**Background**

Our small network gateway keeps its data on an M.2 NVMe drive. Owners must be able to replace that drive themselves, but it is a bare board that nobody should push into a deep bay by hand. We need an M.2 NVMe SSD tray: a slide-in carrier that holds one drive, plugs it into the gateway's socket and cools it.

**Goals**

- Take any key M drive of size 2230, 2242, 2260, 2280 or 22110, single- or double-sided, with parts up to 1.5 mm high on each face.
- Swap the tray, power off, without undoing a screw. Once released, its front stands out at least 2.5 mm.
- Replace a drive by one of the same length with one key and at most two screws.
- Keep the drive at 70 °C or less at 8 W, with the bay's guides at 55 °C.

**Constraints**

- 50,000 a year; factory cost €4.50 or less, tooling included; 70 g or less without drive.
- Bay (heights from the guides' lower faces, depths from the panel): metal guides 29.7 mm apart and 8.0 mm high, bearing on the outer 3 mm of each side; mouth 29.7 × 9.9 mm, centred 3.4 mm high; card's contact edge 123 mm deep, its mid-plane 4.55 mm high.
- Two sprung catches hold the tray from the sides until a pin draws them back: 2.3 mm long, centred 6.9 mm deep, 0.2 to 1.3 mm below the guides' lower faces, tips 9.4 mm from the centreline.
- When home, the front may cover 35 × 12.5 mm and stand 2 mm proud.
- The socket takes up to 25 N to plug or unplug. The front must bear 30 N pushed or pulled, and 45 N sideways.
- The guides must earth the tray before the contacts meet. Dry indoor use.
- We assemble in house and buy from machinists, moulders, foundries, extruders, sheet-metal, rubber and spring makers, finishers and hardware dealers.

The designer's answer:

**What the bay and the card leave free**

The card is 0.8 mm thick with its mid-plane at 4.55 mm, so its underside lies 4.15 mm above the tray's underside and its back at 4.95 mm. A tray 7.8 mm high fits the 8.0 mm guides. Below the card I have 4.15 mm for floor, heat path and chips. Above it I have 2.85 mm, of which parts may take 1.5 mm.

The length is fixed too. The contact edge sits 123 mm deep and the card's 4 mm tongue must stand clear for the socket, so the card's shoulders lie 119 mm behind the panel.

The forces are 25 N at the socket, 30 N along the tray and 45 N sideways at the front. The heat is 8 W, and the guides are its way out.

**Getting a grip on a front that is nearly flush**

When home, the front may stand only 2 mm proud, which is little to pull 25 N with. Springs that eject the whole tray would need more than 25 N, and would push the drive out of its contacts all day. A folding handle would have to live within those 2 mm.

So only the front moves. An end cap slides 3 mm on the frame against two light springs. When the pin draws back the catches, the cap jumps out, the fingers take its rim, and its hooks drag the frame from the socket. With the cap latched home, the same springs press the frame towards the socket.

**A frame that is also the heat sink**

The chips face down, onto a pad on the frame's floor. A plastic floor 1.6 mm thick, at 0.2 W/(m K) over some 600 mm² of chips, would add 13 K/W, or over 100 K at 8 W. The frame must be metal.

Its section is about 65 mm², so with the end block it holds about 8 cm³. Zinc would add 8 × (6.6 − 2.7) = 31 g and break the 70 g limit. An extruded aluminium bar would need milling from three sides, at an estimated twice the price of a casting at this volume. The cost aim therefore settles on die-cast A380.

The rails are 29.4 mm wide with 1 mm chamfers at the nose. They square the tray in the guides before the contacts meet. Their faces stay free of paint, so that they earth the tray.

**Five lengths, one standoff**

A fixed post at every length would stand up to the card's underside and hit the chips of longer drives. Instead the frame has five M3 seats, 26, 38, 56, 76 and 106 mm from the open end, and one standoff that moves between them. Empty seats top out at 2.15 mm, which is 0.5 mm below the deepest parts.

The standoff's collar is 3.3 mm across, for the 3.5 mm notch in the card. It is 0.6 mm high against a 0.8 mm board, so the screw head clamps the board and not the collar. At 0.15 N m an M2 screw pulls about 0.15 / (0.2 × 0.002) = 375 N. With friction of 0.15 on two faces that holds 110 N, against 25 N from the socket.

At the open end the card's edges lie on two lugs, between cheeks 22.4 mm apart, with keepers 0.2 mm above the card.

**Pads that suit chips of several heights**

Flash packages run from 1.2 to 1.5 mm high. From floor to card there are 2.55 mm, so a 1.5 mm pad is squeezed 10 to 30%. At 3 W/(m K) and 1.2 mm squeezed, it gives 0.0012 / (3 × 0.0006) = 0.7 K/W.

The back needs a counter-pressure or the board bends. Between card and cover there are 2.24 mm. A 1.0 mm cover pad takes back parts of 1.35 to 1.5 mm at 11 to 26%. For a bare back, a second piece of the floor pad lies on it: 2.5 mm in 2.24 mm, or 10%. The owner peels that one off for a double-sided drive. Its holes, cut for the seats, also clear the drive screw's head, so one cut serves both places.

**A thin cover that does not bow**

The pads push up with about 600 mm² × 0.3 MPa × 20% = 36 N. A flat 0.61 mm sheet has a second moment of 0.45 mm⁴. With flanges 5 mm deep it has 33 mm⁴, and bows about 0.1 mm instead of several. The cover is stainless 304.

Two tongues on the flanges hook under the frame's bridge, and one M2.5 screw holds the other end. Its head sinks flush in a dish that bears metal to metal on the frame, so torque does not change the pads' squeeze.

**The sliding cap**

The cap is polycarbonate, because its legs must flex to snap in. Each leg is 1.2 × 4.2 mm at its root and bends inwards 0.9 mm over about 9 mm, a strain of 1.5 × 1.2 × 0.9 / 81 = 2%. Legs that bend sideways can guide the cap only up and down. Two guides under the frame, 1.5 mm wide in 1.7 mm grooves, hold it sideways.

A 30 N pull puts 15 N on each hook, 1.2 mm off the leg's axis. The leg beside the hook, 1.04 × 4.04 mm, sees about 28 MPa, or some 42 MPa at the hook's 0.25 mm root radius, against about 60 MPa at yield. The catches are undercut 15°, so a pull draws the hooks in deeper. Pushed home, ribs on the cap meet the frame's end over some 6 mm² and carry the 30 N at about 5 MPa.

A blade under the frame carries the notches for the host's catches, and its bevelled nose spreads them.

The springs give 0.36 N/mm each: 1.4 N together when the cap is out and 3.5 N when it is home. They release (1.4 + 3.5) / 2 × 3 = 7 mJ, which the hooks must stop. That is why they are no stronger.

**Making 50,000 a year**

- **Frame:** die-cast with slides, then drilled and tapped in one set-up, tumbled and painted. The drive pocket gets 2° of draft and the leg slots 1°. Threads, seats, cap guides and rail faces are masked.
- **Cover:** a progressive die, so one thickness throughout and bends of one thickness inside radius.
- **Cap:** injection moulded, with one slide for the hooks and one for the notches.
- **Springs:** coiled from 0.3 mm stainless wire.
- **Pads:** die-cut from stock gap-filler sheet.

The standoff and both screws are catalogue parts. One 1.5 mm key turns both screws.

**Order of assembly**

1. Screw the standoff into the 2280 seat.
2. Stick in the floor pad and park the drive screw in the standoff.
3. Drop in the springs and snap on the cap.
4. Stick both upper pads under the cover.
5. Hook the cover under the bridge, swing it down and screw it shut.

**Check against the brief**

- **Drive sizes and 1.5 mm parts:** met. The longest card ends 0.4 mm short of the cap's legs when the cap is home.
- **Swap without screws:** met. The front comes out 3 mm, or 2.9 mm after play at the catch, against 2.5 mm.
- **One key, two screws:** met for a drive of the same length.
- **70 °C at 8 W:** to be tested. Of the 15 K between guides and drive, the pad costs about 5 K on average, 10 K on a 2230 drive, which covers at most 20.5 × 16 = 328 mm² of it, and more under the controller. The joint between rails and guides is unknown: if it takes more than the rest, springs must press the rails onto the guides.
- **Mass:** met, at 53 g to about 58 g against 70 g, depending on how densely the pads are filled.
- **Bay fit:** met. Rails 29.4 × 7.8 mm in 29.7 × 8.0 mm, cap step 29.3 × 9.5 mm in 29.7 × 9.9 mm, contact edge 123 mm deep.
- **Front:** met. The rim is 31.1 × 11.2 mm and stands 1.4 mm proud, against 35 × 12.5 mm and 2 mm.
- **30 N:** met by calculation for a straight push, and for a straight pull on the hooks; a pull on the latched front, which its notches carry, is to be tested. A pull at one end of the front can load one hook with all 30 N: 2 × 42 = 84 MPa is past yield, so the legs must be thicker beside the hooks, and tested. **45 N sideways:** to be tested.
- **Earthing first:** met by the bare rails; contact resistance to be tested.
- **Cost:** not costed; quotes for all pieces and tooling, plus assembly, must come to €4.50 or less before release. The casting, the shared pad cut and the catalogue hardware serve it.

These weak spots stay open:

- Another drive length needs a flat screwdriver to move the standoff, which the brief allows.
- The owner must remember to peel the backing pad; it needs a printed warning, which isn't in the model yet.
- Back chips only 1.2 mm high miss the cover pad by 0.04 mm, and the steel cover cools back chips poorly in any case; the pad must be thicker, and these chips' temperature worked out.
- A chip above a pad hole loses part of its contact; if it runs too hot, thinner pad discs must fill the empty holes.
- The hooks take the whole blow of the cap, an estimated 3% strain in the legs, still to be tested; if they crack, the hooks' roots need a larger radius.

design.py (build123d, millimetres) builds the pieces and their assembly, and ends with product, the parts list, where each made piece names the folder of its shop programs. Its other words: bodies: what moves as one, the first standing still; joins: how the copies of a body hold; joints: a tree, each at 0 in the pose drawn; after: joints that move first; holds_by: the pair that keeps a setting, or hand, or load; stops: copies that meet at the end of a range; springs: their two ends; order: each copy with the way it comes from, and how far; show: about six seconds of the product at work; stands: false if it is held, hung or bolted down; mounted: what a wall, door or bench holds; comes_out: pulls right out; part_of: the larger machine; yearly: how many are made in a year; spec: the ratings, loads, sizes and flows of such a product; turn: leaves its place by turning; tools: tool points with their payload; tolerances: datums, sizes and fits that matter, by piece.

FILE: design.py
"""M.2 NVMe slide-in tray: die-cast frame, stamped cover, sprung end cap."""
from math import cos, radians, tan

from build123d import *


# The drive that the tray takes: PCI Express M.2 card, key M, 2230 to 22110, with parts 1.2 to 1.5 high.
# Its chips face the frame's floor, and its whole tongue stands out of the open end
CARD_W, CARD_T, CARD_TONGUE, CARD_NOTCH, CHIP_H = 22, 0.8, 4, 3.5, 1.35
CARD_LENGTHS = (30, 42, 60, 80, 110)

# Thermal pads. The floor pad takes the chips' heat into the frame. A second one, the backing pad, lies on the cover pad:
# it presses on the bare back of a single-sided drive, and is peeled off for a double-sided one
PAD_X, PAD_W, PAD_R, PAD_HOLE, SQUEEZE = 5.5, 16, 1, 6.5, 0.2
FLOOR_PAD_L, FLOOR_PAD_T = 97, 1.5
COVER_PAD_L, COVER_PAD_T = 102, 1.0

# Frame: x from the open end, z from the underside; the sizes in y are half widths
FRAME_L, FRAME_H, FRAME_Z = 116.5, 7.8, 2.2
RAIL_Y, GROOVE_Y, FOOT_Y, NOSE = 14.7, 13.2, 13.7, 1.0  # the rails run in the host's bay, and earth the tray by bare lands
FOOT_Z, GROOVE_Z0, GROOVE_Z1, BEAD_Z = 1.2, 2.0, 5.7, 7.1
DRAFT, RAIL_SLOPE = 2, 0.1  # draft in the pockets and on the rails
FLOOR, BRIDGE_L, BRIDGE_T = 1.6, 3.2, 1.1
WINDOW_END, WINDOW_Y, WELL_Y = 110, 12.2, 10.8
RELIEF_L, RELIEF_Y, RELIEF_R = 4.0, 12.4, 1.5
CARD_Z, CARD_PLAY = FLOOR + (1 - SQUEEZE) * FLOOR_PAD_T + CHIP_H, 0.2
LUG_T, LUG_Y, LUG_Z0, LUG_Z1 = 1.0, 10.4, 3.3, 4.9  # their inner corners are rebated to carry the M.2 card's edges
CHEEK_X0, CHEEK_X1, CHEEK_Y = 2.2, 7, CARD_W / 2 + CARD_PLAY  # they centre the M.2 card
LEDGE_Z = 5.2  # on the cheeks, for the cover's front end
KEEPER_X, KEEPER_LAND, KEEPER_Y0, KEEPER_Y1 = 1.2, 0.6, 10.3, 11.1  # they hold the card down on the lugs
SEAT_D, SEATS = 5.5, [length - CARD_TONGUE for length in CARD_LENGTHS]  # one seat for each M.2 length
MARK_X, MARK_Y, MARK_L, MARK_W, MARK_DEPTH = 11, -9.2, 3.5, 1.6, 0.3  # beside the pad, marks the side of the card's key
SOCKET_Y0, SOCKET_Y1, SOCKET_PLAY, SOCKET_DRAFT = 7.8, 10.5, 0.12, 1  # slots that guide the cap's legs
CATCH_X0, CATCH_X1, CATCH_Y0, CATCH_Y1, CATCH_H = 108.5, 111.6, 10, 12.1, 5.1  # windows for the hooks
CATCH_DRAFT, CATCH_RAKE = 3, 15  # the catches are undercut, so that a pull draws the hooks in deeper
TRACK_Y, TRACK_W, TRACK_H = 3.0, 1.7, 1.1  # grooves that guide the cap sideways
CORE_X, CORE_L, CORE_H = 113.2, 4.2, 4.6  # coring of the end block

# Cover: x as for the frame, z from its top face
SHEET, BEND_R, SEAM = 0.61, 0.61, 0.25
FRONT_SEAM = 0.15  # play between cover and bridge
COVER_X0, COVER_X1, COVER_Y = BRIDGE_L + FRONT_SEAM, WINDOW_END - SEAM, 11.9
FLANGE_X0, FLANGE_X1, FLANGE_H, FLANGE_R = 10.5, 103, 5, 0.4  # the flanges are deep between the cheeks and the cap's hooks
TONGUE_X, TONGUE_H = 1.3, FRAME_H - LEDGE_Z - 0.15  # they run on under the bridge as tongues
SLOPE_L = FLANGE_H - TONGUE_H
FLANGE_EDGE = [(TONGUE_X, BEND_R + SHEET), (TONGUE_X, TONGUE_H), (FLANGE_X0 - SLOPE_L, TONGUE_H),
               (FLANGE_X0, FLANGE_H), (FLANGE_X1, FLANGE_H), (FLANGE_X1 + SLOPE_L, TONGUE_H)]
TAB_W, TAB_R, TAB_ROOT_R, TAB_RECESS = 11, 0.8, 1.2, 0.75
SCREW_X, DISH_D, DISH_H, DISH_HOLE, DISH_PLAY = 112, 5.8, 1.1, 2.9, 0.25
DISH_SEAT_Z = FRAME_H - SHEET - DISH_H
PIP_X, PIP_Y, PIP_D, PIP_H = 108.2, 8.6, 1.2, 0.3

# End cap: x from its back face, z from the frame's underside
CAP_X, CAP_W, CAP_H, CAP_R, RIM_T = 120.4, 31.1, 11.2, 2.0, 1.4
STEP_W, STEP_H, STEP_R, STEP_T = 29.3, 9.5, 1.2, 1.6
STEP_LEAD = 0.4  # leads the step into the bay's mouth
CAP_MID = CAP_H / 2 - FRAME_Z
LEG_Y0, LEG_Y1, LEG_Z0, LEG_Z1, LEG_L, LEG_DRAFT, ROOT_R = 9.1, 10.3, 2.2, 6.4, 11, 0.5, 0.4
LEG_Y, LEG_Z = (LEG_Y0 + LEG_Y1) / 2, (LEG_Z0 + LEG_Z1) / 2
RIB_Y, RIB_T, RIB_H = 4.4, 0.9, 1.2  # the ribs stop the cap on the frame's end
HOOK_Y, HOOK_Z, HOOK_H, HOOK_LAND = 11.3, 3.6, 2.2, 0.5  # the hooks lie flat on their catches
HOOK_R = 0.25  # at the hooks' roots, which take the blow as the cap pops out
HOOK_X = CATCH_X1 - HOOK_Z * tan(radians(CATCH_DRAFT)) / cos(radians(CATCH_RAKE)) - CAP_X
BLADE_T, BLADE_GAP, BLADE_NOSE, BLADE_BEVEL = 1.15, 0.15, 1.4, 30  # latch blade under the frame
GUIDE_W, GUIDE_Z = TRACK_W - 0.2, TRACK_H - 0.2  # two guides on the blade run in the frame's grooves
NOTCH_X, NOTCH_L, NOTCH_Y = -5.3, 2.5, 9.2  # notches for the host's catch
PEG_D, PEG_L = 2.0, 2.5
TRAVEL = CAP_X - RIB_T - FRAME_L

# Cap springs
SPRING_Y, SPRING_Z, SPRING_D = 6.7, HOOK_Z, 3  # level with the hooks, so that the cap stands square
SPRING_X, SPRING_WIRE, SPRING_FREE, SPRING_COILS = 111.3, 0.3, 11, 10  # light, since the hooks must stop the cap
SPRING_L, SPRING_BORE = CAP_X - SPRING_X, SPRING_D + 0.8

# Screws: thread, pitch, length, head diameter, head height; one hex key turns both
COVER_SCREW = (2.5, 0.45, 5, 4.6, 1.1)
DRIVE_SCREW = (2, 0.4, 2, 5, 1.4)  # M.2 retaining screw
KEY, KEY_DEPTH = 1.5, 1.0

# Spacer: an M.2 standoff, with a collar lower than the card in its rear notch; delivered in the 2280 seat
SPACER_AF, SPACER_H, SPACER_X = 5, 2, SEATS[3]
SPACER_TAPPED, SPACER_DEPTH = 2, 2.5  # its hole ends above the stud, which stays solid
SLOT_W, SLOT_DEPTH = 0.6, 1.2  # for an ISO 2380 blade 0.6 x 3.5, which also reaches the seat by the end wall
SPACER_STUD = (3, 0.5, 2)  # thread, pitch, length
COLLAR_D, COLLAR_H, SEAT_Z = CARD_NOTCH - 0.2, CARD_T - 0.2, CARD_Z - SPACER_H

STANDING, HANGING = (Align.CENTER, Align.CENTER, Align.MIN), (Align.CENTER, Align.CENTER, Align.MAX)


def patch(u0, u1, v0, v1, radius=0, mode=Mode.ADD):
    """A rectangle between four edges, in the open sketch."""
    with Locations(((u0 + u1) / 2, (v0 + v1) / 2)):
        if radius:
            return RectangleRounded(u1 - u0, v1 - v0, radius, mode=mode)
        return Rectangle(u1 - u0, v1 - v0, mode=mode)


def corners(sketch, *points):
    """The vertices of a symmetric section at these points, on both sides."""
    return [sketch.vertices().sort_by_distance((side * u, v, 0))[0] for u, v in points for side in (1, -1)]


def raked(x, y):
    """The point at y on the undercut face of a hook or catch, which passes the leg's outer face at x."""
    return x + (y - LEG_Y1) * tan(radians(CATCH_RAKE)), y


def hook_windows():
    """The two windows in the frame's underside, whose rear walls stop the cap's hooks."""
    with BuildPart() as windows:
        with BuildSketch():
            Polygon((CATCH_X0, CATCH_Y0), raked(CATCH_X1, CATCH_Y0), raked(CATCH_X1, CATCH_Y1), (CATCH_X0, CATCH_Y1), align=None)
        extrude(amount=CATCH_H, taper=CATCH_DRAFT)
        fillet(windows.edges().group_by(Axis.Z)[1], 0.3)
        mirror(about=Plane.XZ)
    return windows.part


def leg_sockets():
    """The two sockets in the frame's end block, each a slot right through for a leg and a blind seat for a spring."""
    with BuildPart() as sockets:
        with BuildSketch(Plane.YZ.offset(FRAME_L)):
            patch(SOCKET_Y0, SOCKET_Y1, LEG_Z0 - SOCKET_PLAY, LEG_Z1 + SOCKET_PLAY, 0.3)
        extrude(amount=WINDOW_END - SEAM - FRAME_L, taper=SOCKET_DRAFT)
        with BuildSketch(Plane.YZ.offset(FRAME_L)):
            with Locations((SPRING_Y, SPRING_Z)):
                Circle(SPRING_BORE / 2)
        extrude(amount=SPRING_X - FRAME_L, taper=DRAFT)
        mirror(about=Plane.XZ)
    return sockets.part


def make_casting():
    """The frame before it is drilled and tapped."""
    windows, sockets = hook_windows(), leg_sockets()
    with BuildPart() as frame:
        # Bar with a rail along each corner
        foot, lip, root = (RAIL_Y, FOOT_Z), (RAIL_Y, GROOVE_Z0 - RAIL_SLOPE), (GROOVE_Y, GROOVE_Z0)
        throat, cove, edge = (GROOVE_Y, GROOVE_Z1), (GROOVE_Y, BEAD_Z), (GROOVE_Y - RAIL_SLOPE, FRAME_H)
        bead = [(RAIL_Y, GROOVE_Z1 + RAIL_SLOPE), (RAIL_Y, BEAD_Z - 2 * RAIL_SLOPE)]
        side = [(FOOT_Y, 0), foot, lip, root, throat, *bead, cove, edge]
        with BuildSketch(Plane.YZ) as section:
            Polygon(*side, *[(-y, z) for y, z in reversed(side)], align=None)
            fillet(corners(section, foot, *bead, cove), 0.5)
            fillet(corners(section, lip, root, throat, edge), 0.25)
        extrude(amount=FRAME_L)
        # Lead-in on the rails
        with BuildSketch():
            with Locations((0, RAIL_Y), (0, -RAIL_Y)):
                RegularPolygon(NOSE, 4)
        extrude(amount=FRAME_H, mode=Mode.SUBTRACT)
        # Drive pocket, clear of the card's parts, and in its floor a well for the pad, round the seats
        with BuildSketch(Plane.XY.offset(FRAME_H)):
            patch(BRIDGE_L, WINDOW_END, -WINDOW_Y, WINDOW_Y)
        extrude(amount=SEAT_Z - FRAME_H, taper=DRAFT, mode=Mode.SUBTRACT)
        fillet(frame.edges(Select.LAST).group_by(Axis.Z)[0].filter_by(Axis.X), 0.5)
        with BuildSketch(Plane.XY.offset(SEAT_Z)):
            patch(0, SEATS[-1] - SEAT_D / 2, -WELL_Y, WELL_Y, 1)
        extrude(amount=FLOOR - SEAT_Z, mode=Mode.SUBTRACT)
        fillet(frame.edges(Select.LAST).group_by(Axis.Z)[0].filter_by(lambda edge: edge.center().X > RELIEF_L), 0.5)
        with BuildSketch(Plane.XY.offset(FLOOR)):
            with Locations(*[(x, 0) for x in SEATS[:-1]]):
                Circle(SEAT_D / 2)
        extrude(amount=SEAT_Z - FLOOR, taper=DRAFT)
        # Key mark
        with BuildSketch(Plane.XY.offset(FLOOR)):
            with Locations((MARK_X, MARK_Y)):
                SlotOverall(MARK_L, MARK_W)
        extrude(amount=-MARK_DEPTH, taper=DRAFT, mode=Mode.SUBTRACT)
        # Open end: the mouth under the bridge, in it lugs, cheeks and keepers round the card's edges, and the relief from below
        with BuildSketch(Plane.YZ):
            patch(-WINDOW_Y, WINDOW_Y, SEAT_Z, FRAME_H - BRIDGE_T)
        extrude(amount=RELIEF_L, taper=DRAFT, mode=Mode.SUBTRACT)
        with BuildSketch(Plane.YZ) as lugs:
            patch(LUG_Y, RELIEF_Y, LUG_Z0, CARD_Z)
            patch(CHEEK_Y, RELIEF_Y, LUG_Z0, LUG_Z1)
            mirror(about=Plane.YZ)
            fillet(corners(lugs, (CHEEK_Y, LUG_Z1)), 0.5)
            fillet(corners(lugs, (LUG_Y, CARD_Z)), 0.2)
        extrude(amount=LUG_T)
        for front, top in ((CHEEK_X0, LUG_Z1), (COVER_X0, LEDGE_Z)):
            with BuildSketch(Plane.XY.offset(SEAT_Z)):
                patch(front, CHEEK_X1, CHEEK_Y, GROOVE_Y - 0.2, 0.3)
                mirror(about=Plane.XZ)
            extrude(amount=top - SEAT_Z)
        land, roof = CARD_Z + CARD_T + CARD_PLAY, FRAME_H - BRIDGE_T
        with BuildSketch(Plane.XZ.offset(KEEPER_Y1), Plane.XZ.offset(-KEEPER_Y0)):
            Polygon((KEEPER_X, roof), (KEEPER_X, land), (KEEPER_X + KEEPER_LAND, land), (BRIDGE_L, roof), align=None)
        extrude(amount=KEEPER_Y0 - KEEPER_Y1)
        with BuildSketch():
            patch(-RELIEF_L, RELIEF_L, -RELIEF_Y, RELIEF_Y, RELIEF_R)
        extrude(amount=LUG_Z0, taper=DRAFT, mode=Mode.SUBTRACT)
        # Recess for the cover's tab and its dish
        with BuildSketch(Plane.XY.offset(FRAME_H)) as recess:
            patch(PIP_X, WINDOW_END, -WELL_Y, WELL_Y)
            patch(WINDOW_END, CAP_X, -TAB_W / 2 - SEAM, TAB_W / 2 + SEAM)
            fillet(recess.vertices().group_by(Axis.X)[1].sort_by(Axis.Y)[1:3], TAB_ROOT_R - SEAM)
        extrude(amount=-TAB_RECESS, taper=DRAFT, mode=Mode.SUBTRACT)
        with Locations((SCREW_X, 0, DISH_SEAT_Z)):
            Cone(DISH_D / 2 + DISH_PLAY, DISH_D / 2 + DISH_PLAY + DISH_H, DISH_H, align=STANDING, mode=Mode.SUBTRACT)
        # End block: sockets, hook windows, grooves that end where the cap is home, and coring beside the screw
        add([sockets, windows], mode=Mode.SUBTRACT)
        with BuildSketch():
            patch(CAP_X - TRAVEL - LEG_L - 0.05, CAP_X, TRACK_Y - TRACK_W / 2, TRACK_Y + TRACK_W / 2, 0.3)
            mirror(about=Plane.XZ)
        extrude(amount=TRACK_H, taper=DRAFT, mode=Mode.SUBTRACT)
        with BuildSketch():
            with Locations((CORE_X, TRACK_Y), (CORE_X, -TRACK_Y)):
                SlotOverall(CORE_L, TRACK_W - 0.1)
        extrude(amount=CORE_H, taper=DRAFT, mode=Mode.SUBTRACT)
        fillet(frame.edges(Select.LAST).group_by(Axis.Z)[-1], 0.6)
    return frame.part


def make_frame():
    casting = make_casting()
    with BuildPart() as frame:
        add(casting)
        with Locations(*[(x, 0, SEAT_Z) for x in SEATS]):
            Hole(SPACER_STUD[0] / 2)
        with Locations((SCREW_X, 0, DISH_SEAT_Z)):
            Hole(COVER_SCREW[0] / 2)
    return frame.part


def make_cover():
    with BuildPart() as cover:
        # Channel
        with BuildSketch(Plane.YZ.offset(COVER_X0)):
            patch(-COVER_Y, COVER_Y, -2 * TONGUE_H, 0, BEND_R + SHEET)
            patch(SHEET - COVER_Y, COVER_Y - SHEET, -2 * TONGUE_H, -SHEET, BEND_R, Mode.SUBTRACT)
            patch(-COVER_Y, COVER_Y, -TONGUE_H, 0, mode=Mode.INTERSECT)
        extrude(amount=COVER_X1 - COVER_X0)
        # Flanges that stiffen it against the pads, with tongues that hook under the bridge
        with BuildSketch(Plane.XZ.offset(COVER_Y), Plane.XZ.offset(SHEET - COVER_Y)) as flange:
            Polygon(*[(x, -depth) for x, depth in FLANGE_EDGE], (COVER_X1, -TONGUE_H), (COVER_X1, -BEND_R - SHEET), align=None)
            fillet(flange.vertices().sort_by(Axis.X)[:-2], FLANGE_R)
        extrude(amount=-SHEET)
        # Tab
        with BuildSketch() as tab:
            patch(PIP_X, COVER_X1, -PIP_Y, PIP_Y)
            patch(COVER_X1, FRAME_L, -TAB_W / 2, TAB_W / 2)
            fillet(tab.vertices().group_by(Axis.X)[1].sort_by(Axis.Y)[1:3], TAB_ROOT_R)
            fillet(tab.vertices().group_by(Axis.X)[-1], TAB_R)
        extrude(amount=-SHEET)
        # Dished screw seat
        with Locations((SCREW_X, 0, -SHEET)):
            Cone(DISH_D / 2, DISH_D / 2 + DISH_H, DISH_H, align=HANGING)
        with Locations((SCREW_X, 0, 0)):
            Cone(DISH_D / 2, DISH_D / 2 + DISH_H, DISH_H, align=HANGING, mode=Mode.SUBTRACT)
            fillet(cover.edges(Select.LAST).filter_by(GeomType.CIRCLE), SHEET / 2)
            Hole(DISH_HOLE / 2)
        # Half-sheared pips, which mark the pad's end
        with Locations((PIP_X, PIP_Y), (PIP_X, -PIP_Y)):
            Cylinder(PIP_D / 2, SHEET + PIP_H, align=HANGING)
            Cylinder(PIP_D / 2, PIP_H, align=HANGING, mode=Mode.SUBTRACT)
    return cover.part


def make_end_cap():
    with BuildPart() as cap:
        # Rim, and the step that enters the bay
        parting = Plane.YZ.offset(STEP_T)
        with BuildSketch(parting):
            with Locations((0, CAP_MID)):
                RectangleRounded(CAP_W, CAP_H, CAP_R)
        extrude(amount=RIM_T, taper=1)
        fillet(cap.faces().sort_by(Axis.X)[-1].edges(), 0.3)
        with BuildSketch(parting):
            with Locations((0, CAP_MID)):
                RectangleRounded(STEP_W, STEP_H, STEP_R)
        extrude(amount=-STEP_T, taper=1)
        chamfer(cap.faces().sort_by(Axis.X)[0].edges(), STEP_LEAD)
        # Legs, and the latch blade with its two guides, rounded at their roots
        with BuildSketch(Plane.YZ.offset(STEP_LEAD)):
            patch(LEG_Y0, LEG_Y1, LEG_Z0, LEG_Z1, 0.3)
            patch(TRACK_Y - GUIDE_W / 2, TRACK_Y + GUIDE_W / 2, -BLADE_T, GUIDE_Z, 0.3)
            mirror(about=Plane.YZ)
            patch(-LEG_Y1, LEG_Y1, -BLADE_GAP - BLADE_T, -BLADE_GAP, 0.3)
        extrude(amount=-STEP_LEAD - LEG_L, taper=LEG_DRAFT)
        back = cap.faces().filter_by(Axis.X).filter_by_position(Axis.X, -0.01, 0.01).sort_by(SortBy.AREA)[-1]
        fillet([edge for root in back.inner_wires() for edge in root.edges()], ROOT_R)
        with BuildSketch(Plane.XZ):
            patch(-ROOT_R, 0, -BLADE_T, ROOT_R - BLADE_GAP)
            with Locations((-ROOT_R, ROOT_R - BLADE_GAP)):
                Circle(ROOT_R, mode=Mode.SUBTRACT)
        extrude(amount=LEG_Y, both=True)
        # Hooks, stop ribs and spring pegs
        tip, root, crest = 0.1 - LEG_L, raked(HOOK_X, LEG_Y1 - 0.1), raked(HOOK_X, HOOK_Y)
        heel = HOOK_X + 2 * HOOK_R
        lean = Vector(-tan(radians(CATCH_DRAFT)) / cos(radians(CATCH_RAKE)), 0, 1)
        with BuildSketch(Plane.XY.offset(HOOK_Z)) as hook:
            Polygon((tip, LEG_Y), (heel, LEG_Y), (heel, root[1]), root, crest, (crest[0] - HOOK_LAND, HOOK_Y), (tip, root[1]), align=None)
            fillet(hook.vertices().sort_by_distance((*root, 0))[0], HOOK_R)
            mirror(about=Plane.XZ)
        extrude(amount=HOOK_H / 2 * lean.length, dir=lean.normalized(), both=True)
        with BuildSketch(Plane.XY.offset(LEG_Z1)) as rib:
            Polygon((0, LEG_Y), (-2 * RIB_T, LEG_Y), (-2 * RIB_T, LEG_Y0), (-RIB_T, LEG_Y0), (-RIB_T, RIB_Y), (0, RIB_Y), align=None)
            fillet(rib.vertices().group_by(Axis.X)[1], 0.6)
            mirror(about=Plane.XZ)
        extrude(amount=RIB_H, dir=(0, 0, -1))
        with BuildSketch(Plane.YZ):
            with Locations((SPRING_Y, SPRING_Z), (-SPRING_Y, SPRING_Z)):
                Circle(PEG_D / 2)
        extrude(amount=-PEG_L, taper=3)
        # The blade's bevelled nose, and a notch in each edge
        with BuildSketch():
            patch(NOTCH_X - NOTCH_L / 2, NOTCH_X + NOTCH_L / 2, NOTCH_Y, HOOK_Y, 0.3)
            Polygon((-LEG_L, LEG_Y1), (-LEG_L, LEG_Y1 - BLADE_NOSE), (BLADE_NOSE / tan(radians(BLADE_BEVEL)) - LEG_L, LEG_Y1), align=None)
            mirror(about=Plane.XZ)
        extrude(amount=2 * BLADE_T, dir=(0, 0, -1), mode=Mode.SUBTRACT)
    return cap.part


def make_cap_spring():
    with BuildPart() as spring:
        with BuildSketch():
            Circle(SPRING_D / 2)
            Circle(SPRING_D / 2 - SPRING_WIRE, mode=Mode.SUBTRACT)
        extrude(amount=SPRING_L)
    return spring.part


def make_drive_spacer():
    """A slotted hexagon with a stud below and a tapped hole above; it bears on its seat at z = 0."""
    thread, pitch, length = SPACER_STUD
    with BuildPart() as spacer:
        with BuildSketch():
            RegularPolygon(SPACER_AF / 2, 6, major_radius=False)
            Circle(SEAT_D / 2, mode=Mode.INTERSECT)
        extrude(amount=SPACER_H)
        Cylinder(thread / 2, length, align=HANGING)
        chamfer(spacer.edges().group_by(Axis.Z)[0], pitch / 2)
        with Locations((0, 0, SPACER_H + COLLAR_H)):
            Cylinder(COLLAR_D / 2, COLLAR_H, align=HANGING)
            Cylinder(DRIVE_SCREW[0] / 2, SPACER_TAPPED, align=HANGING, mode=Mode.SUBTRACT)
            Cylinder((DRIVE_SCREW[0] - DRIVE_SCREW[1]) / 2, SPACER_DEPTH, align=HANGING, mode=Mode.SUBTRACT)
            Box(SLOT_W, SEAT_D, SLOT_DEPTH, align=HANGING, mode=Mode.SUBTRACT)
    return spacer.part


def make_floor_pad():
    with BuildPart() as pad:
        with BuildSketch():
            patch(0, FLOOR_PAD_L, -PAD_W / 2, PAD_W / 2, PAD_R)
            with Locations(*[(x - PAD_X, 0) for x in SEATS[:-1]]):
                Circle(PAD_HOLE / 2, mode=Mode.SUBTRACT)
        extrude(amount=FLOOR_PAD_T)
    return pad.part


def make_cover_pad():
    with BuildPart() as pad:
        with BuildSketch():
            patch(0, COVER_PAD_L, -PAD_W / 2, PAD_W / 2, PAD_R)
        extrude(amount=COVER_PAD_T)
    return pad.part

def make_screw(thread, pitch, length, head_d, head_h):
    """A low flat head with a hex socket; the head bears at z = 0."""
    with BuildPart() as screw:
        with BuildSketch():
            Circle(head_d / 2)
        extrude(amount=head_h)
        fillet(screw.edges().group_by(Axis.Z)[-1], 0.2)
        with BuildSketch():
            Circle(thread / 2)
        extrude(amount=-length)
        chamfer(screw.edges().group_by(Axis.Z)[0], pitch / 2)
        with BuildSketch(Plane.XY.offset(head_h)):
            RegularPolygon(KEY / 2, 6, major_radius=False)
        extrude(amount=-KEY_DEPTH, mode=Mode.SUBTRACT)
        with Locations((0, 0, head_h)):
            Cone(0.4 * KEY, 0.7 * KEY, 0.15 * KEY, align=HANGING, mode=Mode.SUBTRACT)
    return screw.part


# Places in the assembly
TOP = FRAME_Z + FRAME_H
COVER_SCREW_AT = (SCREW_X, 0, TOP - DISH_H)
DRIVE_SCREW_AT = (SPACER_X, 0, FRAME_Z + CARD_Z + COLLAR_H)
COVER_PAD_Z = TOP - SHEET - COVER_PAD_T
SPRING_AXES = [(y, FRAME_Z + SPRING_Z) for y in (-SPRING_Y, SPRING_Y)]

if __name__ == "__main__":
    cap_spring, floor_pad = make_cap_spring(), make_floor_pad()
    assembly = Compound(children=[
        Location((0, 0, FRAME_Z)) * make_frame(),  # Frame-1
        Location((PAD_X, 0, FRAME_Z + FLOOR)) * floor_pad,  # Floor pad-1
        Location((SPACER_X, 0, FRAME_Z + SEAT_Z)) * make_drive_spacer(),  # Drive spacer-1
        Location(DRIVE_SCREW_AT) * make_screw(*DRIVE_SCREW),  # Drive screw-1
        *[Location((SPRING_X, y, z), (0, 90, 0)) * cap_spring for y, z in SPRING_AXES],  # Cap spring
        Location((CAP_X, 0, FRAME_Z)) * make_end_cap(),  # End cap-1
        Location((0, 0, TOP)) * make_cover(),  # Cover-1
        Location((PAD_X, 0, COVER_PAD_Z)) * make_cover_pad(),  # Cover pad-1
        Location((PAD_X, 0, COVER_PAD_Z - FLOOR_PAD_T)) * floor_pad,  # Backing pad-1
        Location(COVER_SCREW_AT) * make_screw(*COVER_SCREW),  # Cover screw-1
    ])

PIVOT, OPEN = (COVER_X0, 0, TOP), 20  # the cover tilts about its front edge until its tongues meet the ledges
COVER_SCREW_OUT, DRIVE_SCREW_OUT = 360 * 100, 360 * 12
TAPPED = [(SPACER_STUD, SEATS, SEAT_Z), (COVER_SCREW, [SCREW_X], DISH_SEAT_Z)]
STAINLESS = {"material": "stainless steel 304", "finish": "stainless steel"}

product = {
    "name": "M.2 NVMe SSD tray",
    "yearly": 50000,
    "pieces": {
        "Frame": {"folder": "frame", "material": "aluminium A380", "finish": "#cdd0d2 paint",
                  "threads": [{"male": False, "d": d, "pitch": pitch, "from": [x, 0, z], "to": [x, 0, 0]}
                              for (d, pitch, *_), places, z in TAPPED for x in places]},
        "Cover": {"folder": "cover", **STAINLESS},
        "End cap": {"folder": "end_cap", "material": "PC", "finish": "#eef0f2 plastic"},
        "Cap spring": {"folder": "cap_spring", **STAINLESS},  # hard-drawn spring wire
        "Drive spacer": {"bought": "M.2 slotted hex standoff M3 male x M2 female, 2 high, A2", **STAINLESS, "threads": [
            {"male": True, "d": SPACER_STUD[0], "pitch": SPACER_STUD[1], "from": [0, 0, 0], "to": [0, 0, -SPACER_STUD[2]]},
            {"male": False, "d": DRIVE_SCREW[0], "pitch": DRIVE_SCREW[1], "from": [0, 0, SPACER_H + COLLAR_H],
             "to": [0, 0, SPACER_H + COLLAR_H - SPACER_TAPPED]}]},
        # The pads are soft, ceramic-filled silicone of 3 W/(m K) and 2.8 g/cm3
        "Floor pad": {"folder": "floor_pad", "material": "silicone", "finish": "grey rubber"},
        "Backing pad": {"folder": "floor_pad", "material": "silicone", "finish": "grey rubber"},
        "Cover pad": {"folder": "cover_pad", "material": "silicone", "finish": "grey rubber"},
        **{name: {"bought": f"wafer head socket screw M{d}x{length} A2", **STAINLESS,
                  "threads": [{"male": True, "d": d, "pitch": pitch, "from": [0, 0, 0], "to": [0, 0, -length]}]}
           for name, (d, pitch, length, *_) in (("Cover screw", COVER_SCREW), ("Drive screw", DRIVE_SCREW))},
    },
    "bodies": {"frame": ["Frame-1"], "cap": ["End cap-1"], "cover": ["Cover-1", "Cover pad-1", "Backing pad-1"],
               "cover screw": ["Cover screw-1"], "drive screw": ["Drive screw-1"]},
    # The pads stick by their own tack
    "joins": [["Floor pad-1", "Frame-1", "glue"], ["Cover pad-1", "Cover-1", "glue"], ["Backing pad-1", "Cover pad-1", "glue"],
              ["End cap-1", "Frame-1", "snap"]],  # the hooks snap in, and the cap then slides on its legs
    "joints": [
        {"name": "push", "type": "slide", "on": "frame", "moves": "cap", "at": [FRAME_L, 0, FRAME_Z + LEG_Z], "axis": [-1, 0, 0], "range": [0, TRAVEL]},
        {"name": "unscrew", "type": "screw", "on": "frame", "moves": "cover screw", "at": COVER_SCREW_AT, "axis": [0, 0, 1],
         "pitch": COVER_SCREW[1], "range": [0, COVER_SCREW_OUT], "comes_out": True},
        # The cover has no pin: once tilted it is drawn out along its length and laid aside
        {"name": "open", "type": "hinge", "on": "frame", "moves": "cover", "at": PIVOT, "axis": [0, -1, 0],
         "range": [0, OPEN], "after": {"unscrew": COVER_SCREW_OUT}, "holds_by": "hand"},
        {"name": "unclamp", "type": "screw", "on": "frame", "moves": "drive screw", "at": DRIVE_SCREW_AT, "axis": [0, 0, 1],
         "pitch": DRIVE_SCREW[1], "range": [0, DRIVE_SCREW_OUT], "after": {"unscrew": COVER_SCREW_OUT, "open": OPEN}, "comes_out": True},
    ],
    "stops": [{"joint": "push", "at": 0, "between": ["End cap-1", "Frame-1"]},
              {"joint": "push", "at": TRAVEL, "between": ["End cap-1", "Frame-1"]},
              {"joint": "open", "at": OPEN, "between": ["Cover-1", "Frame-1"]}],
    "springs": [{"copy": f"Cap spring-{n}", "from": ["frame", [SPRING_X, y, z]], "to": ["cap", [CAP_X, y, z]]}
                for n, (y, z) in enumerate(SPRING_AXES, 1)],
    "order": [
        {"put": ["Frame-1"]},
        {"put": ["Drive spacer-1"], "from": [0, 0, 1], "travel": 12},
        {"put": ["Floor pad-1"], "from": [0, 0, 1], "travel": 12},
        {"put": ["Drive screw-1"], "from": [0, 0, 1], "travel": 12},
        {"put": ["Cap spring-1", "Cap spring-2"], "from": [1, 0, 0], "travel": 12},
        {"put": ["End cap-1"], "from": [1, 0, 0], "travel": 15},
        {"group": "lid", "steps": [{"put": ["Cover-1"]}, {"put": ["Cover pad-1"], "from": [0, 0, -1], "travel": 8},
                                   {"put": ["Backing pad-1"], "from": [0, 0, -1], "travel": 8}]},
        {"put": ["@lid"], "turn": {"at": PIVOT, "axis": [0, -1, 0], "angle": 10}, "path": [[3, 0, 0.5], [0, 0, 12]]},
        {"put": ["Cover screw-1"], "from": [0, 0, 1], "travel": 12},
    ],
    "show": [{"move": {"unscrew": COVER_SCREW_OUT}, "seconds": 1}, {"move": {"open": OPEN}, "seconds": 0.8},
             {"move": {"unclamp": DRIVE_SCREW_OUT}, "seconds": 0.7}, {"move": {"unclamp": 0}, "seconds": 0.7},
             {"move": {"open": 0}, "seconds": 0.8}, {"move": {"unscrew": 0}, "seconds": 1},
             {"move": {"push": TRAVEL}, "seconds": 0.7}, {"move": {"push": 0}, "seconds": 0.4}],
    "stands": False,
    "mounted": ["Frame-1"],  # it slides on its rails in the host's bay
    "part_of": "network gateway",
    "tolerances": {"Frame": {"datums": [[FRAME_L / 2, WELL_Y / 2, 0], [FRAME_L / 2, GROOVE_Y, FRAME_H / 2], [0, CHEEK_Y, (LUG_Z0 + CARD_Z) / 2]],
                             "features": [{"at": [x, 0, SEAT_Z / 2], "d": SPACER_STUD[0], "position": 0.2} for x in SEATS]}},
    "spec": {
        "size": [123.4, 31.1, 11.2], "grams": 53,
        "mates": [["Frame-1", "gateway drive bay"], ["Frame-1", "M.2 drive pocket"]],
        "swap": {"pull": [1, 0, 0], "grip": "End cap-1", "tools": True, "undo": []},  # a pin tool frees the host's catch
        "loads": [{"on": "End cap-1", "newtons": 30, "way": [-1, 0, 0]}, {"on": "End cap-1", "newtons": 30, "way": [1, 0, 0]},
                  {"on": "End cap-1", "newtons": 45, "way": [0, 1, 0]}],
    },
}
